**Tape-guided tote carrier with a powered roller deck**

**Who needs it and why**
- Small and mid-size factories that buy conveyor lines from us still push totes between them by hand.
- They want a driverless vehicle that follows magnetic floor tape and hands one tote sideways to a fixed roller conveyor.
- We expect to sell 150 a year, at a middle price. Cost matters, but downtime matters more.

**What it must do**
- Carry one 600 x 400 mm Euro tote of up to 100 kg.
- Take over or hand off a tote within 6 s, and hold it on board if power fails.
- Run both ways along the tape, at 1 m/s on straights and over ramps of up to 4 %.
- Work six hours between charges.

**Limits**
- No more than 1.3 m long and 850 mm wide. It turns on the spot within a 1.4 m circle.
- No more than 250 kg empty.
- Dry indoor floors.

**What it meets**
- Station conveyors, all on one side of the track: roller tops 570 mm above the floor, within 5 mm.
- The stations' optical data link: 420 mm above the floor, 225 mm from the conveyor's centre line toward the vehicle's front.
- Our charger, met end-on: 58 V, 20 A, two sprung contacts 84 mm apart and 170 mm above the floor. The pair is centred 100 mm off the tape, away from the stations.

**Safety**
- It stops for people and obstacles, stops on contact all round, and has emergency stops within reach at front and rear. ISO 3691-4 applies.

**Service**
- One person can push a dead vehicle clear.
- Battery and driven tyres can be changed without dismantling the load deck.

# The design

**What the floor and the tote ask for**

I size for the limits: 250 kg empty plus 100 kg of tote, so 350 kg. Climbing a 4 % ramp takes 350 x 9.81 x 0.04 = 137 N, rolling resistance at 2 % another 69 N, and a start at 0.5 m/s² another 175 N. That is 381 N in all, or 14 N m on each of two 150 mm wheels. Braking on the level at 1.5 m/s² takes 525 N, or 20 N m a wheel.

The turning circle settles the layout. With one steered wheel at the nose and a fixed axle near the tail, the vehicle would pivot about that axle. The front corner would then swing almost a metre out and need a circle of nearly 2 m. Two driven wheels on one line at mid-length turn the vehicle about its own centre and run both ways. Four swivel castors on a 750 x 460 mm pattern keep it level.

**Keeping six wheels on the floor**

Rigidly mounted drive wheels would lose grip at the foot of a ramp. The castors stand up to 810 mm apart when they trail outward, so a 4 % change of slope moves the middle wheel by 810 / 4 x 0.04 = 8 mm. Each drive therefore sits on a swing arm that lets its wheel fall 17 mm and rise 10 mm. The castors are fixed in height, so the deck stays level with the station whatever the load.

Two springs press on each arm. Each gives 3.7 N/mm x (128 - 72) mm = 207 N. They act 340 mm from the pivot and the wheel sits at 210 mm, which puts 670 N on the tyre. The module's own weight brings that to about 760 N. The two tyres then carry about half of the estimated 300 kg laden, and the empty vehicle still rests on its castors.

The pivot lies 75 mm above the floor and 210 mm ahead of the axle, so 0.36 of the braking force comes off the tyre when the vehicle runs nose first. At 350 kg that leaves 666 N to carry 262 N, a friction of 0.39. A lower pivot would cost ground clearance, so on ramps gentler braking must make up for it.

Each wheel has a 400 W servo motor with a spring-applied brake and a 20:1 planetary gearbox. At 3,000 rpm the wheel turns at 150 rpm, or 1.18 m/s, with 23 N m rated. The gearbox shaft only turns the hub. The hub runs in two 6005 bearings in a housing of its own, so wheel load stays off the gearbox's shaft and bearings.

**Handing the tote across**

Ten 50 mm rollers at 71 mm pitch put at least eight under a tote, with their tops at 568 mm. Moving 100 kg needs about 50 N against rolling resistance and as much again to start, so 2.5 N m at the rollers. One 60 W gear motor gives 4.5 N m. Round belts from roller to roller would be cheaper, but the first would have to pass nearly all of that pull. I use short 06B chains. With 28 links a loop is taut at 71.44 mm, so the pitch leaves a little slack and needs no tensioner.

The guide rails stand 420 mm apart, which gives the tote 20 mm. The wall away from the stations is closed and carries a rubber buffer, so only the open side needs a stop: a 12 mm aluminium blade between the first two rollers. A plain solenoid would need current to hold one of its two positions. A crank with 25 mm throw has a dead centre at each end, so the blade stays up or down without power. Raised, it stands 27 mm over the rollers. Lowered, it ends practically level with the axles, 4.5 mm from each roller, and forms no wedge for a finger.

If power fails in mid-transfer, the blade is down and the drive's friction alone would have to hold the tote. The roller motor therefore has a spring-applied brake of 0.2 N m, which makes it 30 mm longer and dearer. Through the 30:1 gearbox it holds 6 N m at the rollers, or 240 N on the tote.

**Structure for 150 a year**

This volume does not pay for press tools or castings. Pan, walls, skirt, hood and deck tray are laser-cut and folded steel, with bends of one thickness inside radius and reliefs where they meet. The frame is sawn square tube. The pan and walls are 4 mm thick, the hood 2 mm. The bolt holes that join chassis, skirt and upper frame are drilled after welding from one template, because welding moves them. Rollers, axles, hubs and housings are turned. The guide rails and the battery's runners are polyethylene, which slides without grease.

**Power, cables and stopping**

A 48 V, 40 Ah iron phosphate pack holds 1,920 Wh. I allow a mean draw of 250 W, so six hours use 1,500 Wh. The charging strips in the tail are dead until the controller closes their contactor.

All switchgear stands on one plate behind the hinged rear hatch. Leads from the nose cross the wheel motors in a duct on a bridge. Each motor's leads lie in a loop on the pan, which gives the swing arm its slack and lets the module be lowered while still plugged.

An obstacle sensor looks out at each end, with a near field of 0.9 m at full speed. Braking from 1.18 m/s takes 1.18² / (2 x 1.5) = 0.46 m. Safety edges run along all four sides. Emergency stop buttons sit on both front corners, high on the hood's front wall and on the hatch.

**Building and servicing it**

The welded chassis gets castors, tape sensors, bumpers and servo drivers. The skirt, the upper frame, the roller deck and the hood then go on from above; the wired control plate is screwed to the rear posts before the deck. The hood's stop button is plugged in through the nose before the nose cover goes on. The drive modules follow from below, on six screws each, so a tyre change leaves deck and hood alone. For that the vehicle is hoisted by four eyes and set on stands. The battery slides out through a door in the station-side wall.

To move a dead vehicle, a 10 mm hexagon key through each side wall turns a cam under the spring shelf. It holds the braked wheel about 4 mm off the floor. A tote caught half across would still pin the vehicle to the station, so the roller brake has a release lever. It ends behind a window in the hood's wall away from the stations, about 420 mm up. While a finger pulls it, the tote can be moved by hand.

**Check against the brief**

- Tote and payload: met by the sizes, with 611 x 420 mm for the tote and about 80 MPa in the C45 axles if only three rollers carry; a loaded run is to be tested.
- Transfer: met by working. 650 mm at 0.26 m/s, 50 mm of creep at 0.05 m/s and half a second for the blade make about 4 s.
- Tote held without power: met by working. While the blade is up, the tote can shift by no more than about 11 mm between blade and buffer. With the blade down, the roller brake's 240 N stop 100 kg from 0.26 m/s in 14 mm, or about 20 mm with 20 ms for the brake to close, if the sleeves grip. A power cut in mid-transfer is to be tested, and so is freeing the tote with one hand on the brake's lever.
- Speed: met, 1.18 m/s. Both directions: met.
- Ramps: wheel travel is met at foot and crest. Full braking nose first down 4 % needs a friction of about 0.52 at 350 kg, or 0.43 at the estimated 300 kg. At the foot, where the springs press less, 350 kg need about 0.6, so braking on ramps must be gentler, the near field longer, and both be tested.
- Size: met as modelled, 1,164 x 750 mm. Turning circle: met as modelled, about 1.27 m over the stop buttons. Both are to be checked again with deeper edges.
- Mass: 200 kg by estimate, to be weighed.
- Six hours: met when new on the assumed draw, to be tested over a shift. An aged pack with 80 % left holds 1,536 Wh, so the draw must be worked out unit by unit.
- Conveyor height: met as modelled, 568 mm; 3 mm remain for castor wear, sag and tolerances, which have to be added up. A station 5 mm high leaves a step of 7 mm, to be tried with a full tote. Data link and charger contacts: met, at the given places. The strips lie 14 mm behind the tail edge, so a deeper one must not keep the charger off them.
- Emergency stops: the rear one sits 352 mm above the floor and the one on the hood's front wall 540 mm, both under the 0.6 m that ISO 13850 advises. They must move to the hood's top, on bases that lift them above 0.6 m because its shoulders lie at 572 mm, and their reach is to be tried. The two on the front corners sit only 160 mm up, where one must crouch close to the moving vehicle, so they would not do alone.
- Contact stop all round: missed at the cut corners, which have no edge; the four sides have one. The rubber is 17 mm deep and cannot absorb a stop from full speed. Edges must close the corners too, so the proximity sensor at the front right has to move, and the depth of them all has to be worked out from the speed left at contact.
- Stopping for people and obstacles: missed for people, as the next point shows. For obstacles this rests on the obstacle sensors, with 0.46 m of braking in a 0.9 m field. That leaves 0.37 s for the delays from sensor to motor, which have to be added up; the stop is to be tested.
- ISO 3691-4: missed in detecting people, otherwise open. These infrared sensors carry no safety rating, and the standard asks for performance level d. The front one also stands 40 mm ahead of its edge, so it can touch first. Scanners rated to that level must replace both, behind the edges; they are dearer and need more room.
- Pushing by hand: I expect about 70 N at 350 kg once it rolls and more to start, to be tested. On a 4 % ramp 137 N drag it off unbraked, and over a crest the lifted tyres touch again, so the wheel brakes need a hand release that springs back.
- Battery and tyres: met.
- Price: not costed; quotes must settle it before release. Downtime: not shown; service lives and repair times are to be worked out.

The model that follows doesn't yet have the closed ring of edges, the rated scanners, the higher stop buttons or the hand release for the wheel brakes. Please don't release the vehicle until all four are in.

design.py (build123d, millimetres) builds the pieces and their assembly, and ends with product, the parts list, where each made piece names the folder of its shop programs. Its other words: bodies: what moves as one, the first standing still; joins: how the copies of a body hold; joints: a tree, each at 0 in the pose drawn; stops: copies that meet at the end of a range; loops: pins that close a linkage; couples: gears, screws, belts and cables; rolls: how it runs on the floor; springs: their two ends; cables: drawn only; order: each copy with the way it comes from, and how far; show: about six seconds of the product at work; along: threaded on before the wire is fixed; in_place: wound, tied or threaded where it sits; carries: the load of its use; yearly: how many are made in a year; spec: the ratings, loads, sizes and flows of such a product; drives: what moves each axis; tools: tool points with their payload; unit: two parts of one bought reducer or screw. Part 1 of 5:

FILE: design.py
"""Tape-guided tote AGV with a roller deck. The nose points to -y; totes pass on the -x side. Right and left are as seen from before the nose."""
import math
from functools import cache

from build123d import *


SIDES = (1, -1)
CORNERS = [(1, -1), (-1, -1), (1, 1), (-1, 1)]  # front right, front left, rear right, rear left
UP = (Align.CENTER, Align.CENTER, Align.MIN)
DOWN = (Align.CENTER, Align.CENTER, Align.MAX)
CLEAR = {3: 3.4, 4: 4.5, 5: 5.5, 6: 6.6, 8: 9, 10: 11}  # clearance holes by thread
LOOSE = {4: 5.5, 5: 6.6, 6: 7.5, 8: 10}  # the same, over a weldment
CLINCH = {3: (4.2, 6.3, 1.5), 4: (5.4, 7.9, 2), 5: (6.4, 8.7, 2), 6: (8.7, 11, 4)}  # self-clinching nuts: hole, body, height
RIVET_NUT = {5: (7, 8.2, 5.6, 3, 9.8), 6: (9, 10.2, 7.2, 3, 11.2)}  # as set: hole, head, neck, and where the thread begins and ends
DOWEL, DOWEL_HOLE = (6, 12), 6.1  # ISO 2338: it is pressed into a reamed hole and slips into a drilled one
LEAD_IN, SEAT_FIT = 0.5, 0.01  # chamfers; how tight a bearing's outer ring sits. Hub and roller bearings are sealed, with C3 play
EDGE_BREAK = 0.3  # the open cut edges of pan, skirt, covers, hood, doors, drive plates and swing arms are broken before coating

# Base pan and bumpers
PAN_X, PAN_Y, PAN_CUT, PAN_T = 350, 537, 60, 4
PAN_BOTTOM, PAN_TOP = 28, 60
PAN_RELIEF = 1  # each flange ends short of its corner
EDGE_H, EDGE_DEPTH, EDGE_Z = 26, 25, 41
EDGE_RAIL_DEPTH, EDGE_RAIL_BACK, EDGE_RAIL_LIP, EDGE_RAIL_SLOT, EDGE_RAIL_MOUTH = 8, 2.5, 1.5, 20, 12
END_EDGE_L, SIDE_EDGE_L = 570, 944
END_EDGE_SCREWS, SIDE_EDGE_SCREWS = (-240, -80, 80, 240), (-420, -140, 140, 420)
LEAD_HOLE, SIDE_LEAD_Y = 7, 235  # for a sensor's lead; those of the side edges leave behind the drive modules
CORNER_SENSOR_Z, CORNER_SENSOR_SCREWS = 43, 30
MARK_SIZE, MARK_NOTCH = (95, 24, 1), (22, 14)  # sighting plates on both centre lines

# Chassis
WALL_X, WALL_Y, WALL_T, WALL_TOP = 320, 490, 4, 210
WALL_HIGH_Y, WALL_LOW_Y, WALL_TAB_FROM, WALL_TAB_TO, WALL_TAB_W = 400, 440, 175, 300, 48
TUBE, TUBE_WALL, TUBE_R, TUBE_Y = 40, 3, 4, (280, 470)
INNER_W = 2 * (WALL_X - WALL_T)
CASTOR_X, CASTOR_Y, CASTOR_H, CASTOR_D, CASTOR_TRAIL, CASTOR_WELL = 230, 375, 100, 75, 30, 144
CASTOR_HOLES, CASTOR_PLATE, CASTOR_PLATE_T = (80, 60), (100, 85), 4
CASTOR_DECK_T, CASTOR_DECK_L, CASTOR_DECK_WINDOW = 6, 230, (260, 120)
TAPE_Y, TAPE_Z, TAPE_SIZE, TAPE_SCREWS = 490, 30, (160, 14, 22), 130
TAPE_BRACKET_T, TAPE_BRACKET_LEG, TAPE_BRACKET_SCREWS, TAPE_SCREW_Z = 2, 68, (100, 55), 41
READER_Y, READER_SIZE, READER_SCREWS = -345, (80, 80, 22), 64
GROMMET_HOLE = 20
PAN_GROMMETS = [(0, -405), (0, 405), (285, SIDE_LEAD_Y), (-285, SIDE_LEAD_Y)]
WHEEL_GUARD_X, WHEEL_GUARD_Y, WHEEL_GUARD_TOP, WHEEL_GUARD_LIP = 238, 88, 168, 135
BRIDGE_Y, BRIDGE_SIZE, BRIDGE_TOP = -20, (30, 420), 132
CHASSIS_DUCT_L, CHASSIS_DUCT_SCREWS = 405, (-180, 0, 180)
HOIST_X, HOIST_SIZE, HOIST_HOLE = 215, (60, 70, 8), 32  # lifting eyes over the outer cross tubes; with both covers off, four 2 m slings clear the hood
SERVICE_LOOP_Y = -130  # each wheel motor's leads lie in a loop on the pan, and stay plugged while its module is lowered

# Skirt and covers
SKIRT_X, SKIRT_Y, SKIRT_CUT, SKIRT_T, SKIRT_BOTTOM, SKIRT_TOP = 357, 546, 70, 3, 100, 215
STOP_BUTTON_Z, BUTTON_HOLE = 160, 22.3
GRIP_Y, GRIP_Z, GRIP_W, GRIP_H, GRIP_DEPTH = 265, 161, 124, 58, 24
SHEET = 2  # covers, hood and hatch
RIM_T = 3
RIM_TOP = WALL_TOP + RIM_T
APRON_TOP_X, APRON_BOTTOM_X, APRON_BOTTOM, APRON_R = 273, 234, 119, 16
APRON_SCREWS = [(s * x, z) for s in SIDES for x, z in ((260, 199), (226, 130), (83, 126))]
NOSE_SLOTS_AT, NOSE_SLOT, NOSE_SLOT_PITCH = (187, 182), (78, 4), 27  # two, right of the obstacle sensor
COVER_FROM, COVER_SCREWS = 355, [(0, 528), *[(s * x, y) for x, y in ((225, 528), (318, 490), (80, 363)) for s in SIDES]]
DISPLAY_AT, DISPLAY_SIZE, DISPLAY_SCREWS, DISPLAY_BACK = (-82, 174), (147, 66, 6), (136, 54), (114, 40, 26)
SCANNER_AT, SCANNER_SIZE, SCANNER_SCREWS, SCANNER_BRACKET_T = (66, 169), (92, 56, 32), 56, 1.5
SCANNER_EYES, SCANNER_BULGE = [(-39, 35), (40, 35), (69, 2)], 20
REAR_SCANNER_AT, REAR_SCANNER_WINDOW, REAR_SCANNER_SCREWS = (85, 171), (96, 60), (126, 36)
CHARGE_AT, CHARGE_SIZE, CHARGE_SCREWS, CHARGE_WINDOW, LUG_WINDOW = (-100, 171), (200, 56, 10), (184, 38), (160, 44), 26
STRIP_SIZE, STRIP_X, STRIP_SCREWS, STRIP_SINK, STRIP_SUNK = (64, 32, 5), 42, 44, 11.2, 3
ANTENNA_AT, ANTENNA_HOLE = (-180, 410), 12.3
SERVICE_AT, SERVICE_BACK, SERVICE_PCD = (-110, 410), 22, 11  # socket for a hand charger

# Drive modules
WHEEL_D, WHEEL_W, AXLE_Z, GEAR_X = 150, 50, 75, 223  # GEAR_X: the gearbox's face, from which the hub's sizes run
ARM_T, PIVOT_Y, PIVOT_Z, ARM_NOSE = 12, -210, AXLE_Z, (26, 24)
DROOP, BUMP = 4.65, 2.75  # degrees: the wheel falls 17 and rises 10
MOTOR_SLOT, ARM_SLOT, WHEEL_WELL = 84, (-238, 137), (76, 168)
ARM_X = GEAR_X + ARM_T / 2
FLANGE, FLANGE_SPIGOT, FLANGE_PCD, GEAR_SHAFT = 60, 50, 70, 14  # 60 servo flange
GEAR_L, MOTOR_L, BRAKE_L, ENCODER_L, GEAR_RATIO = 75, 90, 29, 16, 20
KEY_W, KEY_L, KEY_AT = 5, 25, 20.5  # DIN 6885
HOUSING_FROM, HOUSING_TO, HOUSING_D, HOUSING_FLANGE_D, HOUSING_FLANGE_T = 7, 48, 58, 84, 8
HUB_BEARING, BORE_CLIP = (25, 47, 12), (49.5, 1.85)  # 6005; DIN 472 groove between the two bearings
HUB_BEARING_AT = (ARM_T, ARM_T + HUB_BEARING[2] + BORE_CLIP[1])
SEAL = (30, 47, 7)
HUB_FROM, HUB_FLANGE_AT, HUB_FACE, HUB_TO, HUB_FLANGE_D, HUB_PILOT, HUB_RELIEF_D = 8, 50, 60, 66, 58, 30, 20
HUB_CLIP, PIN_CLIP = (23.9, 1.3), (15.2, 1.1)  # DIN 471 grooves
WHEEL_FROM, WHEEL_WEB, WHEEL_PCD, WHEEL_SCREWS = 22, 10, 44, 6
PIVOT_TUBE_D, PIVOT_TUBE_L, BUSH_D, BUSH_FLANGE = 32, 64, 22, 3
PIVOT_PIN_D, PIVOT_PIN_L = 16, 118
BLOCK_T, BLOCK_W, BLOCK_H, BLOCK_CUT, BLOCK_SCREWS, BLOCK_TAP, BLOCK_DOWEL = 20, 52, 35, 6, 34, 17, 7
BLOCK_OFF = PIVOT_TUBE_L / 2 + BUSH_FLANGE + 0.25 + BLOCK_T / 2
SPRING_Y, SPRING_OFF, SPRING_D, SPRING_WIRE, SPRING_COILS, SPRING_L, SPRING_FREE = 130, 28, 38, 3.5, 10, 72, 128
SHELF_Z, SHELF_SIZE, SHELF_SLOT, SHELF_TENON = 125, (104, 50, 8), (22, 15), 20
GUIDE_D, GUIDE_THREAD, GUIDE_HEX, GUIDE_STUD, GUIDE_COLLAR, GUIDE_ROD, GUIDE_TOP = 12, 10, 19, 20, 41, 143, 168
GUIDE_RELIEF, GUIDE_HOLE = (7.6, 3), 10.2
SPRING_CAP_D, SPRING_CAP_T, BUMP_D, BUMP_T, BUMP_REACH = 38, 5, 28, 8, 47
PLATE_TOP, PLATE_T, PLATE_X, PLATE_Y = PAN_TOP - PAN_T, 6, (140, 340), (-250, 210)  # each module hangs under the pan on a plate of its own
PLATE_SCREWS, PLATE_DOWELS = [(153, -225), (304, -225), (190, -166), (268, -166), (190, 198), (290, 198)], [(300, -120), (240, 198)]
PIVOT_WINDOW, SPRING_WINDOW, SPRING_WINDOW_AT = (126, 60), (136, 90), (238, 141)
SPRING_FOOT = SHELF_Z + SHELF_SIZE[2]
SPRING_TOP = SPRING_FOOT + SPRING_L

# Wheel lift: a hexagon key turns a cam under each spring shelf past centre, and the dead vehicle rolls on its castors
LIFT_X, LIFT_Y, LIFT_L, LIFT_KEY, LIFT_KEY_HOLE, LIFT_PLAY = 270, 126, 34, 10, 14, 0.25
CAM_T, CAM_HUB_D, CAM_LEVER, CAM_HEEL, CAM_UP = 8, 28, (49, 16), (18, 8), 98  # lever and heel: length between centres, width
LIFT_ARM = 1.3  # degrees: the most that the cam swings the arm up, as it passes centre

# Battery and servo drivers
BATTERY_SIZE, BATTERY_X, BATTERY_Y = (500, 200, 130), -40, -40
BATTERY_TRAY_X, BATTERY_TRAY_SIDE, BATTERY_TRAY_SCREWS = 340, 280, (660, 90)
EAR_Z, EAR_SIZE, EAR_SCREWS = 257, (266, 48), (240, 24)
RUNNER_SIZE, RUNNER_X, RUNNER_Y, RUNNER_SCREWS, RUNNER_SINK, RUNNER_EDGE = (550, 25, 10), -60, 80, (-240, 0, 240), (8, 5.5), 2
SERVO_X, SERVO_Y, SERVO_SIZE, SERVO_SCREWS, SERVO_STRIP = 75, 130, (100, 140, 38), (80, 128), 28

# Upper frame and control plate
POST, POST_WALL, POST_R, POST_X, POST_Y, POST_NUTS = 30, 3, 4, 295, 225, (255, 400, 440)
FOOT_SIZE, FOOT_BOLTS = (40, 96, 6), 70  # feet, rim and the walls' tabs are drilled after welding, from one template
FRAME_TOP, TIE_X, TIE_VENT, DECK_SCREWS = 500, 100, (5, 6), (-213, 0, 213)
POST_FOOT = RIM_TOP + FOOT_SIZE[2]
POST_L, TOP_RAIL_L, TIE_L = FRAME_TOP - POST - POST_FOOT, 2 * POST_X + POST, 2 * POST_Y - POST
MOTOR_PLATE_SIZE, MOTOR_PLATE_Y = (90, 100, 4), 222
CHAIN_COVER_X, CHAIN_COVER_Y, CHAIN_COVER_LIFT, CHAIN_COVER_POSTS = (-84, 43), (-48, 78), 40, [(35, 38), (-33, -40)]  # from the motor plate's middle
PANEL_Z, PANEL_H, PANEL_LIP, PANEL_NOTCH = 235, 230, 16, (72, 36)  # the roller motor passes through the notch
LOWER, UPPER, DIN_L, DIN_SCREWS = 50, 182, 530, (-250, 0, 250)
SHORT_DIN_X, SHORT_DIN_L, SHORT_DIN_SCREWS = 130, 270, (-120, 120)
DUCT_Y, DUCT_L, DUCT_SCREWS = 117, 525, (-240, 0, 240)
BOARD_AT, BOARD_SIZE, BOARD_HOLE, BOARD_LIFT = (-105, UPPER), (160, 80, 1.6), 3.2, 10
BOARD_HOLES = [(x, y) for x in (-75, 0, 75) for y in (-35, 35)]
BOARD_SOCKETS, BOARD_SOCKET_Y = {"inputs": -60, "outputs": -30, "buses": 0, "wireless": 30, "supply": 60}, -26

# Hood and guide rails
HOOD_X, HOOD_Y, HOOD_SHOULDER, HOOD_UPSTAND, HOOD_STOP_Z = 350, 335, 572, 606, 540
HOOD_FOOT, HOOD_FOOT_Y = (2 * HOOD_X, 20, 4), 341  # the welded hood keeps 4 from the skirt's rim and from the covers
HOOD_SCREW_X, HOOD_SCREW_Y, HOOD_FORK, HOOD_WASHER = 335, 346, (10, 12), (5.3, 15, 2)  # the feet float 2.5 in x and 3.5 in y under DIN 7349 washers
HOOD_BOTTOM = RIM_TOP + HOOD_FOOT[2]
PILOT_SIZE, PILOT_RAMP, PILOT_X, PILOT_PLAY = (40, 60, 5), (8, 20), 333, 1
END_WALL_TOP, GATE_SILL = 616, 545  # the sill ends at the first roller's axle, so no wedge draws a finger in
BUFFER_SIZE, BUFFER_Z = (410, 25, 15), 569
RAIL_GAP, RAIL_T, RAIL_BOTTOM, RAIL_H = 420, 12, 562, 60  # for a 600 x 400 Euro tote
RAIL_L, RAIL_BOLT_PITCH, RAIL_BOLT_Z, RAIL_END_SCREW_X, RAIL_SPARE_Z = 2 * (HOOD_X - SHEET), 116, 589, 338, 602
RAIL_BOLTS = [k * RAIL_BOLT_PITCH for k in range(-2, 3)]
RAIL_COUNTERBORE, RAIL_EDGE = (11, 8), 2
UPSTAND_Y = RAIL_GAP / 2 + RAIL_T
HATCH_Z, HATCH_SIZE, HATCH_LAP, HATCH_VENTS = 360, (546, 246), 8, (370, 140)
HINGE_X, HINGE_Y, HINGE_SIZE, HINGE_SCREWS, HINGE_SINK = -279, 80, (72, 50, 5), (56, 30), 9
SCREEN_Y, SCREEN_SIZE, SCREEN_SCREWS, SCREEN_BACK = 66, (164, 100, 6), (152, 88), (136, 76, 30)
HATCH_ROW = PANEL_Z + DUCT_Y - HATCH_Z  # the buttons reach in between the two control rails
HATCH_BUTTONS, HATCH_STOP = [(x, HATCH_ROW) for x in (90, 30, -30, -90)], (150, HATCH_ROW)
LOCK_D, LOCK_FLATS, LOCK_L, LOCK_CAM, LOCK_LAP = 19, 16, 16, 35, 8
LOCK_AT = (HATCH_SIZE[0] / 2 - HATCH_LAP + LOCK_LAP - LOCK_CAM, HATCH_ROW)
DOOR_Z, DOOR_SIZE, DOOR_LAP = 305, (320, 174), 20  # the battery's
DOOR_SCREWS = [(sx * (DOOR_SIZE[0] - DOOR_LAP) / 2, sy * (DOOR_SIZE[1] - DOOR_LAP) / 2) for sx, sy in (*CORNERS, (0, 1))]
LID_Y, LID_SIZE, LID_OPENING, LID_OPENING_Y = 275, (620, 94), (580, 66), 271  # over the chains
LID_SCREWS = [(-300, 265), (-200, 313), (0, 313), (200, 313), (300, 265)]
GATE_SENSOR_AT, GATE_SENSOR_SIZE, GATE_SENSOR_SCREWS = (-150, 485), (34, 20, 12), 25

# Roller deck
ROLLERS, ROLLER_PITCH, ROLLER_D, ROLLER_L, ROLLER_Z = 10, 71, 50, 412, 543
ROLLER_X = [(k - (ROLLERS - 1) / 2) * ROLLER_PITCH for k in range(ROLLERS)]
ROLLER_TUBE_D, ROLLER_TUBE_WALL, PLUG_D, PLUG_L, PLUG_FLANGE, PLUG_FIT = 46, 2.5, 42, 30, 4, 0.08
PLUG_LAND, PLUG_SKIRT, TUBE_MOUTH = 14, 38, 42.2  # only a plug's thin skirt is tight in the tube, so the bearing keeps its play
ROLLER_TUBE_L = ROLLER_L - 2 * PLUG_FLANGE
SLEEVE_WALL = 1.8  # leaves 0.2 for the adhesive
ROLLER_BEARING, ROLLER_SEAT, ROLLER_RELIEF, ROLLER_BORE = (12, 32, 10), 28, (26, 1.5), 14  # 6201
AXLE_D, AXLE_L, AXLE_STEP, AXLE_PLAY = 20, 562, (16, 3), 0.25  # stiff against the chains' pull; the step touches only a bearing's inner ring
AXLE_FLATS, AXLE_FLOAT, AXLE_SLOT, AXLE_SLOT_MOUTH = 10, 0.5, 10.3, 2  # the flats drop into the tray's slots, with end play at both walls
KEEPER_SIZE, KEEPER_SCREWS = (660, 15, 4), [k * ROLLER_PITCH for k in (-4, 0, 4)]
KEEPER_Z = ROLLER_Z + (ROLLER_BEARING[0] + KEEPER_SIZE[1]) / 2
PLUG_AT = ROLLER_TUBE_L / 2 - PLUG_L
AXLE_SHOULDER = PLUG_AT + ROLLER_SEAT - ROLLER_BEARING[2] - AXLE_PLAY
CHAIN_PITCH, CHAIN_ROLLER, TEETH, TOOTH_W, TIP_D, NECK_D = 9.525, 6.35, 13, 5.3, 43, 28  # ISO 606 06B-1
TOOTH_SEAT, TOOTH_ANGLE, TOOTH_TAPER = 3.25, 65, (1, 3)
PITCH_R = CHAIN_PITCH / 2 / math.sin(math.pi / TEETH)
CHAIN_ROWS, ROLLER_LINKS, DRIVE_LINKS, DRIVE_SPAN = (234, 250), 28, 44, 147.5
DRIVE_ANGLE = 180 - 2 * 360 / TEETH
ROLLER_MOTOR_X = ROLLER_X[-1] + DRIVE_SPAN * math.cos(math.radians(DRIVE_ANGLE))
ROLLER_MOTOR_Z = ROLLER_Z - DRIVE_SPAN * math.sin(math.radians(DRIVE_ANGLE))
TRAY_T, TRAY_Y, TRAY_H, TRAY_RELIEF = 3, 276, 65, (4, 420)  # the relief lets the nuts of the hood's left wall pass
TRAY_L, TRAY_RAMP = 690, (6, 20)  # 3 from each wall of the hood, which the ramps lead past the outer rollers
GUARD_L, GUARD_Y, GUARD_TOP, GUARD_FOOT, GUARD_SLOT = 688, 214, 557, 26, 34
GUARD_SCREWS = [(k * ROLLER_PITCH, 198) for k in (-4, 0, 4)]
PHOTOCELLS, PHOTOCELL_D = [(4 - 4 * ROLLER_PITCH, -150), (4 * ROLLER_PITCH, -60)], 18  # at the stop blade's inner face, and before the buffer

# Load stop, between the first two rollers
BLADE_X, BLADE_T, BLADE_W, BLADE_BOTTOM, BLADE_TOP = -4 * ROLLER_PITCH, 12, 200, 395, 545  # it ends at the axles, 4.5 from each roller: no wedge for a finger
CRANK_Z, CRANK_THROW, CRANK_L, CRANK_W, CRANK_T, CRANK_HUB, CRANK_BOSS, CRANK_BORE = 440, 25, 44, 20, 12, 12, (8, 7.5), 8
CRANK_BEARING = (5, 16, 5)  # 625
STOP_X, STOP_W, STOP_BOTTOM, STOP_LEG, STOP_SCREW_X, STOP_SCREWS = -255, 240, 385, 30, -238, (-100, -40, 40, 100)
STOP_MOTOR_PCD, STOP_MOTOR_BOSS = 28, 22
SLIDE_SIZE, SLIDE_Y, SLIDE_Z, SLIDE_SCREW_Y, SLIDE_SCREWS, SLIDE_GROOVE = (40, 26, 100), 92, 442, 110, 70, (12.8, 8.3)
SWITCH_LAP, SWITCH_GAP, SWITCH_WINDOW = 3, 1, (20, 60)  # each switch sees the blade only in the last 3 of its stroke
SWITCH_Y, SWITCH_Z, SWITCH_D = 55, (BLADE_BOTTOM + SWITCH_LAP, 472), 8


def strip(points, t, plane):
    """Section of a folded sheet along its middle line; every bend has an inside radius of t."""
    path = [Vector(*p) for p in points]
    ways = [(b - a).normalized() for a, b in zip(path, path[1:])]
    lefts = [Vector(-w.Y, w.X) * (t / 2) for w in ways]
    mitres = [lefts[0], *((m + n) / (1 + u.dot(v)) for m, n, u, v in zip(lefts, lefts[1:], ways, ways[1:])), lefts[-1]]
    with BuildSketch(plane) as section:
        Polygon(*[p - m for p, m in zip(path, mitres)], *[p + m for p, m in zip(path, mitres)][::-1], align=None)
        for p, m, u, v in zip(path[1:], mitres[1:], ways, ways[1:]):
            inward = m * math.copysign(1, u.cross(v).Z)
            fillet(section.vertices().sort_by_distance(p + inward)[0], t)
            fillet(section.vertices().sort_by_distance(p - inward)[0], 2 * t)
    return section.sketch


def flange(a, b, leg, t):
    """Section of a flange on the edge a-b of a sheet from z = 0 to t, at the edge's middle; it lies right of a-b and ends at z = leg."""
    a, b = Vector(*a), Vector(*b)
    along = (b - a).normalized()
    plane = Plane((a + b) / 2, x_dir=(along.Y, -along.X, 0), z_dir=-along)
    return strip([(-t, t / 2), (1.5 * t, t / 2), (1.5 * t, leg)], t, plane)


def octagon(x, y, cut, inset=0):
    """Corners of a rectangle with cut corners, anticlockwise, drawn in by inset."""
    x, y, cut = x - inset, y - inset, cut - inset * (2 - math.sqrt(2))
    return [(x - cut, -y), (x, cut - y), (x, y - cut), (x - cut, y), (cut - x, y), (-x, y - cut), (-x, cut - y), (cut - x, -y)]


def turned(*points):
    """Half section (radius, z) of a round piece."""
    with BuildSketch(Plane.XZ) as section:
        with BuildLine():
            Polyline(*points, close=True)
        make_face()
    return section.sketch


def upright(x, y, z, out):
    """A frame on an upright face: z points out of it, y up."""
    return Location(Plane((x, y, z), x_dir=(-out[1], out[0], 0), z_dir=(*out, 0)))


def grid(dx, dy):
    return [(sx * dx / 2, sy * dy / 2) for sx, sy in CORNERS]


def ring_of(pcd, count, start=45):
    return [(pcd / 2 * math.cos(math.radians(start + k * 360 / count)), pcd / 2 * math.sin(math.radians(start + k * 360 / count))) for k in range(count)]


def cut_corner(x, y, cut, z, sx, sy):
    return upright(sx * (x - cut / 2), sy * (y - cut / 2), z, (sx, sy))


EDGES = ([(upright(0, s * PAN_Y, EDGE_Z, (0, s)), END_EDGE_SCREWS) for s in (-1, 1)]
         + [(upright(s * PAN_X, 0, EDGE_Z, (s, 0)) * Rot(0, 0, turn), SIDE_EDGE_SCREWS) for s, turn in zip(SIDES, (0, 180))])
CORNER_SENSOR = cut_corner(PAN_X, PAN_Y, PAN_CUT, CORNER_SENSOR_Z, 1, -1)
LEAD_FACES = [*[face * Pos(x, 0) for (face, _), x in zip(EDGES, (0, 0, SIDE_LEAD_Y, SIDE_LEAD_Y))], CORNER_SENSOR]
SKIRT_CORNERS = [cut_corner(SKIRT_X, SKIRT_Y, SKIRT_CUT, STOP_BUTTON_Z, sx, sy) for sx, sy in CORNERS]
BLOCKS = [(s * ARM_X + k * BLOCK_OFF, PIVOT_Y) for s in SIDES for k in SIDES] + [(s * (LIFT_X + CAM_T + LIFT_PLAY + BLOCK_T / 2), LIFT_Y) for s in SIDES]
BLOCK_HOLES = [(x, y + s * BLOCK_SCREWS / 2) for x, y in BLOCKS for s in SIDES]
GUIDES = [(s * ARM_X + k * SPRING_OFF, SPRING_Y) for s in SIDES for k in SIDES]
DRIVE_HOLES = [(s * x, y) for s in SIDES for x, y in PLATE_SCREWS]
PAN_DOWELS = [(s * x, y) for s in SIDES for x, y in PLATE_DOWELS]
DOWELS = [(x, y) for s in SIDES for x, y in BLOCKS + PAN_DOWELS if s * x > 0]
BATTERY_TRAY_HOLES = [(x, BATTERY_Y + y) for x, y in grid(*BATTERY_TRAY_SCREWS)]
RUNNER_HOLES = [(RUNNER_X + x, s * RUNNER_Y) for s in SIDES for x in RUNNER_SCREWS]
BRIDGE_HOLES = [(0, y) for y in CHASSIS_DUCT_SCREWS]
SERVO_HOLES = [(s * SERVO_X + x, SERVO_Y + y) for s in SIDES for x, y in grid(*SERVO_SCREWS)]
READER_HOLES = [(x, READER_Y + y) for x, y in grid(READER_SCREWS, READER_SCREWS)]
TAPE_HOLES = [(s * TAPE_BRACKET_SCREWS[0] / 2, e * (TAPE_Y - TAPE_BRACKET_SCREWS[1])) for e in (-1, 1) for s in SIDES]
FOOT_HOLES = [(sx * POST_X, sy * POST_Y + s * FOOT_BOLTS / 2) for sx, sy in CORNERS for s in SIDES]
RIM_HOLES, HOOD_HOLES = [(x, s * y) for x, y in COVER_SCREWS for s in SIDES], grid(2 * HOOD_SCREW_X, 2 * HOOD_SCREW_Y)
DECK_HOLES, STOP_HOLES = [(x, s * POST_Y) for s in (-1, 1) for x in DECK_SCREWS], [(STOP_SCREW_X, y) for y in STOP_SCREWS]
CASTOR_BOLTS = [(sx * CASTOR_X + x, sy * CASTOR_Y + y) for sx, sy in CORNERS for x, y in grid(*CASTOR_HOLES)]
NOSE, TAIL = upright(0, -SKIRT_Y - SHEET, 0, (0, -1)), upright(0, SKIRT_Y + SHEET, 0, (0, 1))
HOOD_STOP = upright(0, -HOOD_Y, HOOD_STOP_Z, (0, -1))


# ---- Chassis

def drive_well():
    """Room for both motors, swing arms and wheels."""
    with BuildSketch() as well:
        Rectangle(2 * ARM_X, MOTOR_SLOT)
        for s in SIDES:
            with Locations((s * ARM_X, sum(ARM_SLOT) / 2)):
                Rectangle(2 * ARM_T, ARM_SLOT[1] - ARM_SLOT[0])
            with Locations((s * (ARM_X + WHEEL_WELL[0] / 2), 0)):
                Rectangle(*WHEEL_WELL)
    return well.sketch


def make_base_pan():
    """Its underside lies at z = 0."""
    room = drive_well()
    corners = octagon(PAN_X, PAN_Y, PAN_CUT, 2 * PAN_T)
    lower = Pos(0, 0, PAN_T - PAN_TOP)
    with BuildPart() as pan:
        with BuildSketch():
            Polygon(*corners, align=None)
        extrude(amount=PAN_T)
        for a, b in zip(corners, corners[1:] + corners[:1]):
            extrude(flange(a, b, PAN_BOTTOM - PAN_TOP + PAN_T, PAN_T), math.dist(a, b) / 2 - PAN_RELIEF, both=True)
        with BuildSketch() as well:  # the drive modules pass up through it
            add(room)
            for (x, y), window in (((ARM_X, PIVOT_Y), PIVOT_WINDOW), (SPRING_WINDOW_AT, SPRING_WINDOW)):
                with Locations((x, y), (-x, y)):
                    Rectangle(*window)
            fillet(well.vertices(), 5)
        extrude(amount=PAN_T, mode=Mode.SUBTRACT)
        with BuildSketch():
            with Locations(*grid(2 * CASTOR_X, 2 * CASTOR_Y)):
                Circle(CASTOR_WELL / 2)
            for places, d in (([*PAN_GROMMETS, (0, READER_Y)], GROMMET_HOLE), (DRIVE_HOLES, CLINCH[6][0]), (PAN_DOWELS, DOWEL_HOLE), (TAPE_HOLES + SERVO_HOLES + READER_HOLES, 4)):
                with Locations(*places):
                    Circle(d / 2)
        extrude(amount=PAN_T, mode=Mode.SUBTRACT)
        for face, screws, d in [(*edge, 4) for edge in EDGES] + [(CORNER_SENSOR, [s * CORNER_SENSOR_SCREWS / 2 for s in SIDES], 3)]:
            with BuildSketch(Plane(lower * face)):
                with Locations(*[(x, 0) for x in screws]):
                    Circle(d / 2)
            extrude(amount=-PAN_T, mode=Mode.SUBTRACT)
        with Locations(*[lower * face for face in LEAD_FACES]):
            Hole(LEAD_HOLE / 2, PAN_T)
    return pan.part


def make_centre_mark():
    """Its outer edge lies on y = 0; the notch points at the floor tape."""
    (long, wide, t), (notch_w, notch_l) = MARK_SIZE, MARK_NOTCH
    with BuildPart() as mark:
        with BuildSketch():
            Polygon((-long / 2, 0), (long / 2, 0), (long / 2, wide), (notch_w / 2, wide), (0, wide - notch_l), (-notch_w / 2, wide), (-long / 2, wide), align=None)
        extrude(amount=t)
    return mark.part


def make_wheel_guard():
    """Keeps what the tyre throws from the electrics. Its roof lies on z = 0, and its open side meets the side wall at x = 0."""
    x, y, roof = WHEEL_GUARD_X + 2 * SHEET - INNER_W / 2, WHEEL_GUARD_Y - 2 * SHEET, WHEEL_GUARD_TOP - SHEET
    corners = [(0, y), (x, y), (x, -y), (0, -y)]
    with BuildPart() as guard:
        with BuildSketch():
            Polygon(*corners, align=None)
        extrude(amount=SHEET)
        for a, b, end in zip(corners, corners[1:], (PAN_TOP, WHEEL_GUARD_LIP, PAN_TOP)):
            extrude(flange(a, b, end - roof, SHEET), math.dist(a, b) / 2, both=True)
    return guard.part


def make_cable_bridge():
    """Carries the chassis duct over the wheel motors; its top lies at z = 0."""
    y, foot = (BRIDGE_SIZE[1] - SHEET) / 2, PAN_TOP - BRIDGE_TOP
    with BuildPart() as bridge:
        extrude(strip([(-y, foot), (-y, -SHEET / 2), (y, -SHEET / 2), (y, foot)], SHEET, Plane.YZ), BRIDGE_SIZE[0] / 2, both=True)
        with Locations(*BRIDGE_HOLES):
            Hole(CLINCH[4][0] / 2, SHEET)
    return bridge.part


def make_side_wall():
    """Its outer face lies at x = 0; two tabs fold inward under the upper frame's feet."""
    high, low = WALL_TOP - PAN_TOP, CASTOR_H + CASTOR_DECK_T - PAN_TOP
    tab_y, tab_l = (WALL_TAB_FROM + WALL_TAB_TO) / 2, WALL_TAB_TO - WALL_TAB_FROM
    with BuildPart() as wall:
        with BuildSketch(Plane.YZ):
            Polygon((-WALL_Y, 0), (WALL_Y, 0), (WALL_Y, low), (WALL_LOW_Y, low), (WALL_HIGH_Y, high), (-WALL_HIGH_Y, high), (-WALL_LOW_Y, low), (-WALL_Y, low), align=None)
            with Locations((tab_y, high), (-tab_y, high)):
                RectangleRounded(tab_l + 3 * WALL_T, 7 * WALL_T, WALL_T / 2, mode=Mode.SUBTRACT)  # bend reliefs
            with Locations(*[(s * y, TUBE / 2) for y in TUBE_Y for s in SIDES]):
                Circle(3, mode=Mode.SUBTRACT)  # vents of the cross tubes
            with Locations(*[(s * LIFT_Y, PIVOT_Z - PAN_TOP) for s in SIDES]):
                Circle(LIFT_KEY_HOLE / 2, mode=Mode.SUBTRACT)  # for the wheel lift's key
        extrude(amount=-WALL_T)
        for s in SIDES:
            tab = [(-WALL_T / 2, high - 5 * WALL_T), (-WALL_T / 2, high - WALL_T / 2), (-WALL_TAB_W, high - WALL_T / 2)]
            extrude(strip(tab, WALL_T, Plane.XZ.offset(s * tab_y)), tab_l / 2, both=True)
        with Locations(*[(x - WALL_X, y, high) for x, y in FOOT_HOLES if x > 0]):
            Hole(LOOSE[8] / 2, WALL_T)
    return wall.part


def box_tube(size, wall, r):
    with BuildSketch() as section:
        RectangleRounded(size, size, r)
        RectangleRounded(size - 2 * wall, size - 2 * wall, r - wall, mode=Mode.SUBTRACT)
    return section.sketch


def make_cross_tube():
    with BuildPart() as tube:
        extrude(box_tube(TUBE, TUBE_WALL, TUBE_R), INNER_W / 2, both=True)
    return tube.part


def make_castor_deck():
    with BuildPart() as deck:
        with BuildSketch():
            Rectangle(INNER_W, CASTOR_DECK_L)
            RectangleRounded(*CASTOR_DECK_WINDOW, 20, mode=Mode.SUBTRACT)
            with Locations((CASTOR_X, 0), (-CASTOR_X, 0)), GridLocations(*CASTOR_HOLES, 2, 2):
                Circle(CLEAR[8] / 2, mode=Mode.SUBTRACT)
        extrude(amount=CASTOR_DECK_T)
    return deck.part


def make_lifting_eye():
    """It stands on a castor deck at y = 0."""
    wide, high, t = HOIST_SIZE
    with BuildPart() as eye:
        with BuildSketch():
            Rectangle(wide, high - wide / 2, align=(Align.CENTER, Align.MIN))
            with Locations((0, high - wide / 2)):
                Circle(wide / 2)
                Circle(HOIST_HOLE / 2, mode=Mode.SUBTRACT)
        extrude(amount=t / 2, both=True)
    return eye.part


def edge_rail_outline():
    """The bumper rail's C section: (up, out)."""
    h, slot, mouth, lip = EDGE_H / 2, EDGE_RAIL_SLOT / 2, EDGE_RAIL_MOUTH / 2, EDGE_RAIL_DEPTH - EDGE_RAIL_LIP
    half = [(h, 0), (h, EDGE_RAIL_DEPTH), (mouth, EDGE_RAIL_DEPTH), (mouth, lip), (slot, lip), (slot, EDGE_RAIL_BACK)]
    return half + [(-y, z) for y, z in half[::-1]]


def edge_rail(length, screws, lead_x):
    with BuildPart() as rail:
        with BuildSketch(Plane.YZ):
            Polygon(*edge_rail_outline(), align=None)
        extrude(amount=length / 2, both=True)
        with Locations((lead_x, 0)):
            Hole(LEAD_HOLE / 2)
        with Locations(*[(x, 0) for x in screws]):
            Hole(CLEAR[4] / 2)
    return rail.part


def make_end_edge_rail():
    return edge_rail(END_EDGE_L, END_EDGE_SCREWS, 0)


def make_side_edge_rail():
    return edge_rail(SIDE_EDGE_L, SIDE_EDGE_SCREWS, SIDE_LEAD_Y)


def make_tape_sensor_bracket():
    """It hangs from z = 0; the sensor lies against its face y = 0."""
    t, top = TAPE_BRACKET_T, PAN_TOP - PAN_T
    with BuildPart() as bracket:
        extrude(strip([(TAPE_BRACKET_LEG, -t / 2), (t / 2, -t / 2), (t / 2, TAPE_Z + 1 - top)], t, Plane.YZ), TAPE_SIZE[0] / 2, both=True)
        with BuildSketch(Plane.XZ):
            with Locations((0, TAPE_SCREW_Z - top)):
                Circle(6)  # clears the lead's gland
                with GridLocations(TAPE_SCREWS, 0, 2, 1):
                    Circle(CLEAR[4] / 2)
        extrude(amount=-t, mode=Mode.SUBTRACT)
        with BuildSketch():
            with Locations((0, TAPE_BRACKET_SCREWS[1])), GridLocations(TAPE_BRACKET_SCREWS[0], 0, 2, 1):
                SlotOverall(14, CLEAR[4])  # to zero the sensor on the tape
        extrude(amount=-t, mode=Mode.SUBTRACT)
    return bracket.part


# ---- Skirt and covers

def make_skirt_half():
    """The right half; the left one is the same, turned round."""
    middle = octagon(SKIRT_X, SKIRT_Y, SKIRT_CUT, SKIRT_T / 2)[:4]
    high, lower = SKIRT_TOP - SKIRT_BOTTOM, Pos(0, 0, -SKIRT_BOTTOM)
    sill, ledge = APRON_BOTTOM + 17 - SKIRT_BOTTOM, high - 3 * SHEET
    with BuildPart() as skirt:
        extrude(strip([(0, middle[0][1]), *middle, (0, middle[3][1])], SKIRT_T, Plane.XY), high)
        with BuildSketch(Plane.XZ):  # window behind the cover's apron
            Polygon((0, sill), (APRON_BOTTOM_X - 29, sill), (APRON_TOP_X - 29, ledge), (APRON_TOP_X + 1, ledge), (APRON_TOP_X + 1, high), (0, high), align=None)
            with Locations(*[(x, z - SKIRT_BOTTOM) for x, z in APRON_SCREWS if x > 0]):
                Circle(CLINCH[4][0] / 2)
        extrude(amount=SKIRT_Y, both=True, mode=Mode.SUBTRACT)
        with BuildSketch(Plane.YZ.offset(SKIRT_X)):
            with Locations(*[(s * GRIP_Y, GRIP_Z - SKIRT_BOTTOM) for s in SIDES]):
                RectangleRounded(GRIP_W, GRIP_H, 8)
        extrude(amount=-SKIRT_T, mode=Mode.SUBTRACT)
        with Locations(*[lower * place for place in SKIRT_CORNERS[::2]]):
            Hole(BUTTON_HOLE / 2, 2 * SKIRT_T)
    return skirt.part


def make_grip_pocket():
    corners = [(GRIP_W / 2, -GRIP_H / 2), (GRIP_W / 2, GRIP_H / 2), (-GRIP_W / 2, GRIP_H / 2), (-GRIP_W / 2, -GRIP_H / 2)]
    with BuildPart() as pocket:
        Box(GRIP_W, GRIP_H, SHEET, align=UP)
        for a, b in zip(corners, corners[1:] + corners[:1]):
            extrude(flange(a, b, GRIP_DEPTH, SHEET), math.dist(a, b) / 2, both=True)
    return pocket.part


def make_rim_plate():
    """Stiffens the skirt and carries the covers, the hood and the battery tray."""
    with BuildPart() as rim:
        with BuildSketch() as plate:
            Polygon(*octagon(SKIRT_X, SKIRT_Y, SKIRT_CUT, SKIRT_T), align=None)
            Rectangle(2 * (POST_X - 27), 2 * (HOOD_Y - 13), mode=Mode.SUBTRACT)
            Rectangle(2 * (WALL_X - 8), 2 * (WALL_TAB_FROM - 5), mode=Mode.SUBTRACT)
            with Locations((0, SKIRT_Y - 102), (0, 102 - SKIRT_Y)):
                Rectangle(540, 132, mode=Mode.SUBTRACT)
            fillet(plate.vertices(), 8)
            for places, d in ((FOOT_HOLES, CLEAR[8]), (RIM_HOLES, CLINCH[4][0]), (HOOD_HOLES, CLINCH[5][0]), (BATTERY_TRAY_HOLES, CLINCH[6][0])):
                with Locations(*places):
                    Circle(d / 2, mode=Mode.SUBTRACT)
        extrude(amount=RIM_T)
    return rim.part


COVER_FACE = Plane(Pos(0, 0, -RIM_TOP) * NOSE)


def cover_blank():
    """A cover lies inside the skirt's rim from z = 0, clear of the hood, and its apron folds down over the skirt's end."""
    corners = octagon(SKIRT_X, SKIRT_Y, SKIRT_CUT, SKIRT_T + 0.5)
    back, fold = -COVER_FROM, RIM_TOP - 2 * SHEET
    with BuildPart() as cover:
        with BuildSketch():
            Polygon(*corners[:2], (corners[1][0], back), (corners[6][0], back), *corners[6:], align=None)
        extrude(amount=SHEET)
        extrude(flange((-APRON_TOP_X, SHEET - SKIRT_Y), (APRON_TOP_X, SHEET - SKIRT_Y), fold - RIM_TOP, SHEET), APRON_TOP_X, both=True)
        with BuildSketch(COVER_FACE) as apron:
            Polygon((-APRON_BOTTOM_X, APRON_BOTTOM), (APRON_BOTTOM_X, APRON_BOTTOM), (APRON_TOP_X, fold), (-APRON_TOP_X, fold), align=None)
            fillet(apron.vertices().group_by(Axis.Y)[0], APRON_R)
            with Locations(*APRON_SCREWS):
                Circle(LOOSE[4] / 2, mode=Mode.SUBTRACT)
        extrude(amount=-SHEET)
        with BuildSketch():
            with Locations(*[(x, -y) for x, y in COVER_SCREWS]):
                Circle(LOOSE[4] / 2)
        extrude(amount=SHEET, mode=Mode.SUBTRACT)
    return cover.part


def make_nose_cover():
    blank = cover_blank()
    with BuildPart() as cover:
        add(blank)
        with BuildSketch(COVER_FACE):
            with Locations(DISPLAY_AT):
                RectangleRounded(DISPLAY_BACK[0] + 2, DISPLAY_BACK[1] + 2, 2)
                with GridLocations(*DISPLAY_SCREWS, 2, 2):
                    Circle(CLINCH[3][0] / 2)
            with Locations(SCANNER_AT):
                RectangleRounded(SCANNER_SCREWS + 16, 30, 4)
                with Locations(*SCANNER_EYES):
                    Circle(CLINCH[4][0] / 2)
            with Locations(NOSE_SLOTS_AT), GridLocations(0, NOSE_SLOT_PITCH, 1, 2):
                SlotOverall(*NOSE_SLOT)
        extrude(amount=-SHEET, mode=Mode.SUBTRACT)
    return cover.part


def make_tail_cover():
    """Scanner and charging strips lie flush in its windows, so the safety edge leads them by 14."""
    blank = cover_blank()
    with BuildPart() as cover:
        add(blank)
        with BuildSketch(COVER_FACE):
            for place, window, holes in ((CHARGE_AT, CHARGE_WINDOW, CHARGE_SCREWS), (REAR_SCANNER_AT, REAR_SCANNER_WINDOW, REAR_SCANNER_SCREWS)):
                with Locations(place):
                    RectangleRounded(*window, 6)
                    with GridLocations(*holes, 2, 2):
                        Circle(CLEAR[4] / 2)
        extrude(amount=-SHEET, mode=Mode.SUBTRACT)
        with Locations((-ANTENNA_AT[0], -ANTENNA_AT[1])):
            Hole(ANTENNA_HOLE / 2, 2 * SHEET)
        with Locations((-SERVICE_AT[0], -SERVICE_AT[1])):
            Hole(BUTTON_HOLE / 2, 2 * SHEET)
    return cover.part


def make_scanner_bracket():
    w, h, _ = SCANNER_SIZE
    with BuildPart() as bracket:
        with BuildSketch():
            with Locations((0, 2)):
                RectangleRounded(w, h + 4, 2)
            with Locations((w / 2 + 12, 1)):
                RectangleRounded(36, 42, 3)  # side frame
            with Locations((w / 2 + 21, -22)):
                SlotOverall(16, 7, rotation=90)  # tie tab
            with Locations(*[(x, y - 5) for x, y in SCANNER_EYES[:2]]):
                SlotCenterToCenter(10, 13, rotation=90)
            with Locations((w / 2 + 9, 1)):
                RectangleRounded(16, 29, 2, mode=Mode.SUBTRACT)
            with Locations(*SCANNER_EYES):
                Circle(CLEAR[4] / 2, mode=Mode.SUBTRACT)
            with GridLocations(SCANNER_SCREWS, 0, 2, 1):
                Circle(CLEAR[4] / 2, mode=Mode.SUBTRACT)
            Circle(7, mode=Mode.SUBTRACT)
        extrude(amount=SCANNER_BRACKET_T)
    return bracket.part


SCANNER_REACH = SCANNER_SIZE[2] + SCANNER_BULGE


def make_rear_scanner_bracket():
    """A hat behind the tail's apron; the scanner stands on z = 0."""
    t, brim = SHEET, REAR_SCANNER_SCREWS[0] / 2 + 9
    x, z = REAR_SCANNER_WINDOW[0] / 2 + t, SCANNER_REACH - SHEET - t / 2
    with BuildPart() as bracket:
        extrude(strip([(-brim, z), (-x, z), (-x, -t / 2), (x, -t / 2), (x, z), (brim, z)], t, Plane.XZ), SCANNER_SIZE[1] / 2, both=True)
        Hole(7)
        with GridLocations(SCANNER_SCREWS, 0, 2, 1):
            Hole(CLEAR[4] / 2)
        with GridLocations(*REAR_SCANNER_SCREWS, 2, 2):
            Hole(CLINCH[4][0] / 2)
    return bracket.part


STRIP_HOLES, STUDS = [(s * STRIP_X + k * STRIP_SCREWS / 2, 0) for s in SIDES for k in SIDES], [(s * STRIP_X, 0) for s in SIDES]


def make_charge_block():
    """Insulates the two charging strips."""
    with BuildPart() as block:
        with BuildSketch():
            RectangleRounded(*CHARGE_SIZE[:2], 6)
        extrude(amount=CHARGE_SIZE[2])
        with BuildSketch(Plane.XY.offset(CHARGE_SIZE[2])):
            with GridLocations(2 * STRIP_X, 0, 2, 1):
                RectangleRounded(STRIP_SIZE[0] + 0.6, STRIP_SIZE[1] + 0.6, 5.3)
        extrude(amount=-STRIP_SUNK, mode=Mode.SUBTRACT)
        with Locations(*STRIP_HOLES):
            Hole(CLEAR[5] / 2)
        with Locations(*STUDS):
            Hole(LUG_WINDOW / 2)  # the lug is clamped on the copper itself
        with GridLocations(*CHARGE_SCREWS, 2, 2):
            Hole(CLEAR[4] / 2)
    return block.part


def make_charge_strip():
    with BuildPart() as contact:
        with BuildSketch():
            RectangleRounded(*STRIP_SIZE[:2], 5)
        extrude(amount=STRIP_SIZE[2])
        with Locations((0, 0, STRIP_SIZE[2])), GridLocations(STRIP_SCREWS / 2, 0, 3, 1):
            CounterSinkHole(CLEAR[5] / 2, STRIP_SINK / 2, counter_sink_angle=90)
    return contact.part


# ---- Drive module

PIVOT = (PIVOT_Y, PIVOT_Z - AXLE_Z)


def make_drive_plate():
    """The right one, about its middle plane; the left one is the same, turned over."""
    room = drive_well()
    with BuildPart() as plate:
        with BuildSketch() as outline:
            with Locations((sum(PLATE_X) / 2, sum(PLATE_Y) / 2)):
                Rectangle(PLATE_X[1] - PLATE_X[0], PLATE_Y[1] - PLATE_Y[0])
            add(room, mode=Mode.SUBTRACT)
            fillet(outline.vertices(), 5)
            for places, d in ((BLOCK_HOLES, CLEAR[8]), (GUIDES, GUIDE_HOLE), (PLATE_SCREWS, CLEAR[6]), (DOWELS, DOWEL[0])):
                with Locations(*[(x, y) for x, y in places if x > 0]):
                    Circle(d / 2, mode=Mode.SUBTRACT)
        extrude(amount=PLATE_T / 2, both=True)
    return plate.part


def make_swing_arm():
    """Flat, with the axle at its origin and its x along the vehicle."""
    nose, tail, shelf, r = PIVOT_Y - ARM_NOSE[0], SPRING_Y + SHELF_SIZE[1] / 2, SHELF_Z - AXLE_Z, HOUSING_FLANGE_D / 2 + 4
    with BuildPart() as arm:
        with BuildSketch() as outline:
            Polygon((nose, -ARM_NOSE[1]), (-30, -r), (30, -r), (tail, shelf - 22), (tail, shelf), (-30, shelf), (nose, ARM_NOSE[1]), align=None)
            fillet(outline.vertices().filter_by(lambda v: v.X < tail - 1), 20)
            with Locations((SPRING_Y, shelf)):
                Rectangle(SHELF_TENON, 2 * SHELF_SIZE[2])  # locates the shelf for welding
        extrude(amount=ARM_T)
        Hole(FLANGE_SPIGOT / 2)
        with Locations(PIVOT):
            Hole(PIVOT_TUBE_D / 2)
        with Locations(*ring_of(FLANGE_PCD, 4)):
            Hole(CLEAR[5] / 2)
    return arm.part


PIVOT_TUBE_TURNED_D = PIVOT_TUBE_D - 0.1


def make_pivot_tube():
    with BuildPart() as tube:
        Cylinder(PIVOT_TUBE_TURNED_D / 2, PIVOT_TUBE_L)
        Hole(BUSH_D / 2)
        chamfer(tube.edges().filter_by(GeomType.CIRCLE), LEAD_IN)
    return tube.part

def make_spring_shelf():
    with BuildPart() as shelf:
        with BuildSketch():
            RectangleRounded(*SHELF_SIZE[:2], 8)
            with GridLocations(2 * SPRING_OFF, 0, 2, 1):
                SlotOverall(*SHELF_SLOT, rotation=90, mode=Mode.SUBTRACT)
            Rectangle(ARM_T + 0.3, SHELF_TENON + 0.3, mode=Mode.SUBTRACT)
        extrude(amount=SHELF_SIZE[2])
    return shelf.part


PIN_GROOVE_AT = BLOCK_OFF + BLOCK_T / 2
PIN_RUNNING_D = PIVOT_PIN_D - 0.04


def make_pivot_pin():
    with BuildPart() as pin:
        Cylinder(PIN_RUNNING_D / 2, PIVOT_PIN_L)
        chamfer(pin.edges().filter_by(GeomType.CIRCLE), LEAD_IN)
        with BuildSketch(*[Plane.XY.offset(s * (PIN_GROOVE_AT + PIN_CLIP[1] / 2)) for s in SIDES]):
            Circle(PIVOT_PIN_D / 2)
            Circle(PIN_CLIP[0] / 2, mode=Mode.SUBTRACT)
        extrude(amount=PIN_CLIP[1] / 2, both=True, mode=Mode.SUBTRACT)
    return pin.part


BLOCK_FOOT = PLATE_TOP - PIVOT_Z


def make_pivot_block():
    """The pin's axis is z; the foot lies toward -y."""
    with BuildPart() as block:
        with BuildSketch() as outline:
            with Locations((0, BLOCK_FOOT + BLOCK_H / 2)):
                Rectangle(BLOCK_W, BLOCK_H)
            chamfer(outline.vertices().group_by(Axis.Y)[-1], BLOCK_CUT)
        extrude(amount=BLOCK_T / 2, both=True)
        Hole(PIVOT_PIN_D / 2)
        chamfer(block.edges().filter_by(GeomType.CIRCLE), LEAD_IN)
        with Locations(Plane.XZ.offset(-BLOCK_FOOT)), GridLocations(BLOCK_SCREWS, 0, 2, 1):
            Cylinder(8 / 2, BLOCK_TAP, align=DOWN, mode=Mode.SUBTRACT)
            Cylinder(6.8 / 2, BLOCK_TAP + 4, align=DOWN, mode=Mode.SUBTRACT)
        with Locations(Plane.XZ.offset(-BLOCK_FOOT)):
            Cylinder(DOWEL_HOLE / 2, BLOCK_DOWEL, align=DOWN, mode=Mode.SUBTRACT)
        with Locations(Plane.XZ.offset(-BLOCK_FOOT - BLOCK_DOWEL)):
            Cone(0, DOWEL_HOLE / 2, 0.3 * DOWEL_HOLE, align=DOWN, mode=Mode.SUBTRACT)  # the drill's point
    return block.part


def cam_angle(length, width):
    """How far below level a lobe of the cam points when it lies on the drive plate."""
    return math.degrees(math.asin((-BLOCK_FOOT - width / 2) / length))


CAM_STOWED = -cam_angle(*CAM_LEVER)
LIFT_TURN, LIFT_GROOVE_AT = CAM_UP - CAM_STOWED, CAM_T + BLOCK_T + 2 * LIFT_PLAY


def make_lift_cam():
    """Its lever lies along x. Raised, it holds the wheel 4 off the floor, and the springs press its heel on the drive plate."""
    with BuildPart() as cam:
        with BuildSketch():
            Circle(CAM_HUB_D / 2)
            for (length, width), angle in ((CAM_LEVER, 0), (CAM_HEEL, 180 + cam_angle(*CAM_HEEL) - CAM_UP)):
                with PolarLocations(length / 2, 1, angle):
                    SlotCenterToCenter(length, width)
            Circle(PIVOT_PIN_D / 2 + 0.1, mode=Mode.SUBTRACT)
        extrude(amount=CAM_T / 2, both=True)
    return cam.part


LIFT_SOCKET = LIFT_KEY + 0.1


def make_lift_shaft():
    """The cam is welded on at z = 0."""
    with BuildPart() as shaft:
        Cylinder(PIN_RUNNING_D / 2, LIFT_L, align=UP)
        chamfer(shaft.edges().group_by(Axis.Z)[-1], LEAD_IN)
        with BuildSketch(Plane.XY.offset(LIFT_GROOVE_AT)):
            Circle(PIVOT_PIN_D / 2)
            Circle(PIN_CLIP[0] / 2, mode=Mode.SUBTRACT)
        extrude(amount=PIN_CLIP[1], mode=Mode.SUBTRACT)
        with BuildSketch():
            RegularPolygon(LIFT_SOCKET / 2, 6, major_radius=False)
        extrude(amount=LIFT_L, mode=Mode.SUBTRACT)
    return shaft.part


SPIGOT_D = FLANGE_SPIGOT - 0.04


def make_bearing_housing():
    seat, c, flange_top = (HUB_BEARING[1] - SEAT_FIT) / 2, LEAD_IN, ARM_T + HOUSING_FLANGE_T
    groove = HUB_BEARING_AT[0] + HUB_BEARING[2], HUB_BEARING_AT[1]
    with BuildPart() as housing:
        revolve(turned((seat + c, HOUSING_FROM), (SPIGOT_D / 2 - c, HOUSING_FROM), (SPIGOT_D / 2, HOUSING_FROM + c), (SPIGOT_D / 2, ARM_T),
                       (HOUSING_FLANGE_D / 2, ARM_T), (HOUSING_FLANGE_D / 2, flange_top), (HOUSING_D / 2, flange_top),
                       (HOUSING_D / 2, HOUSING_TO - c), (HOUSING_D / 2 - c, HOUSING_TO), (seat + c, HOUSING_TO), (seat, HOUSING_TO - c),
                       (seat, groove[1]), (BORE_CLIP[0] / 2, groove[1]), (BORE_CLIP[0] / 2, groove[0]), (seat, groove[0]),
                       (seat, HOUSING_FROM + c)), Axis.Z)
        with Locations(*ring_of(FLANGE_PCD, 4)):
            Hole(CLEAR[5] / 2)
    return housing.part


HUB_JOURNAL_D, HUB_PILOT_D, HUB_SHOULDER = HUB_BEARING[0] + 0.01, HUB_PILOT - 0.04, HUB_BEARING_AT[1] + HUB_BEARING[2]
KEYWAY_TO = GEAR_SHAFT / 2 + 2.3


def make_wheel_hub():
    journal, c, groove = HUB_JOURNAL_D / 2, LEAD_IN, HUB_BEARING_AT[0]
    with BuildPart() as hub:
        revolve(turned((GEAR_SHAFT / 2 + c, HUB_FROM), (journal - c, HUB_FROM), (journal, HUB_FROM + c), (journal, groove - HUB_CLIP[1]),
                       (HUB_CLIP[0] / 2, groove - HUB_CLIP[1]), (HUB_CLIP[0] / 2, groove), (journal, groove), (journal, HUB_SHOULDER),
                       (SEAL[0] / 2 - c, HUB_SHOULDER), (SEAL[0] / 2, HUB_SHOULDER + 3 * c), (SEAL[0] / 2, HUB_FLANGE_AT),
                       (HUB_FLANGE_D / 2, HUB_FLANGE_AT), (HUB_FLANGE_D / 2, HUB_FACE), (HUB_PILOT_D / 2, HUB_FACE),
                       (HUB_PILOT_D / 2, HUB_TO - c), (HUB_PILOT_D / 2 - c, HUB_TO), (HUB_RELIEF_D / 2, HUB_TO), (HUB_RELIEF_D / 2, HUB_SHOULDER),
                       (GEAR_SHAFT / 2, HUB_SHOULDER), (GEAR_SHAFT / 2, HUB_FROM + c)), Axis.Z)
        Box(KEYWAY_TO, KEY_W, HUB_SHOULDER, align=(Align.MIN, Align.CENTER, Align.MIN), mode=Mode.SUBTRACT)
        with Locations(*ring_of(WHEEL_PCD, WHEEL_SCREWS, 0)):
            Hole(6 / 2)
    return hub.part


def make_guide_pin():
    """Turned from hexagon bar: the collar stands on the drive plate at z = 0 and is the droop stop."""
    r, (relief_d, relief_l) = GUIDE_THREAD / 2, GUIDE_RELIEF
    with BuildPart() as pin:
        revolve(turned((0, -GUIDE_STUD), (r - 1, -GUIDE_STUD), (r, 1 - GUIDE_STUD), (r, -relief_l), (relief_d / 2, -relief_l), (relief_d / 2, 0),
                       (GUIDE_D / 2, 0), (GUIDE_D / 2, GUIDE_ROD), (relief_d / 2, GUIDE_ROD), (relief_d / 2, GUIDE_ROD + relief_l),
                       (r, GUIDE_ROD + relief_l), (r, GUIDE_TOP - 1), (r - 1, GUIDE_TOP), (0, GUIDE_TOP)), Axis.Z)
        with BuildSketch():
            RegularPolygon(GUIDE_HEX / 2, 6, major_radius=False)
        extrude(amount=GUIDE_COLLAR)
    return pin.part


SPRING_CAP_BORE = GUIDE_D + 0.5
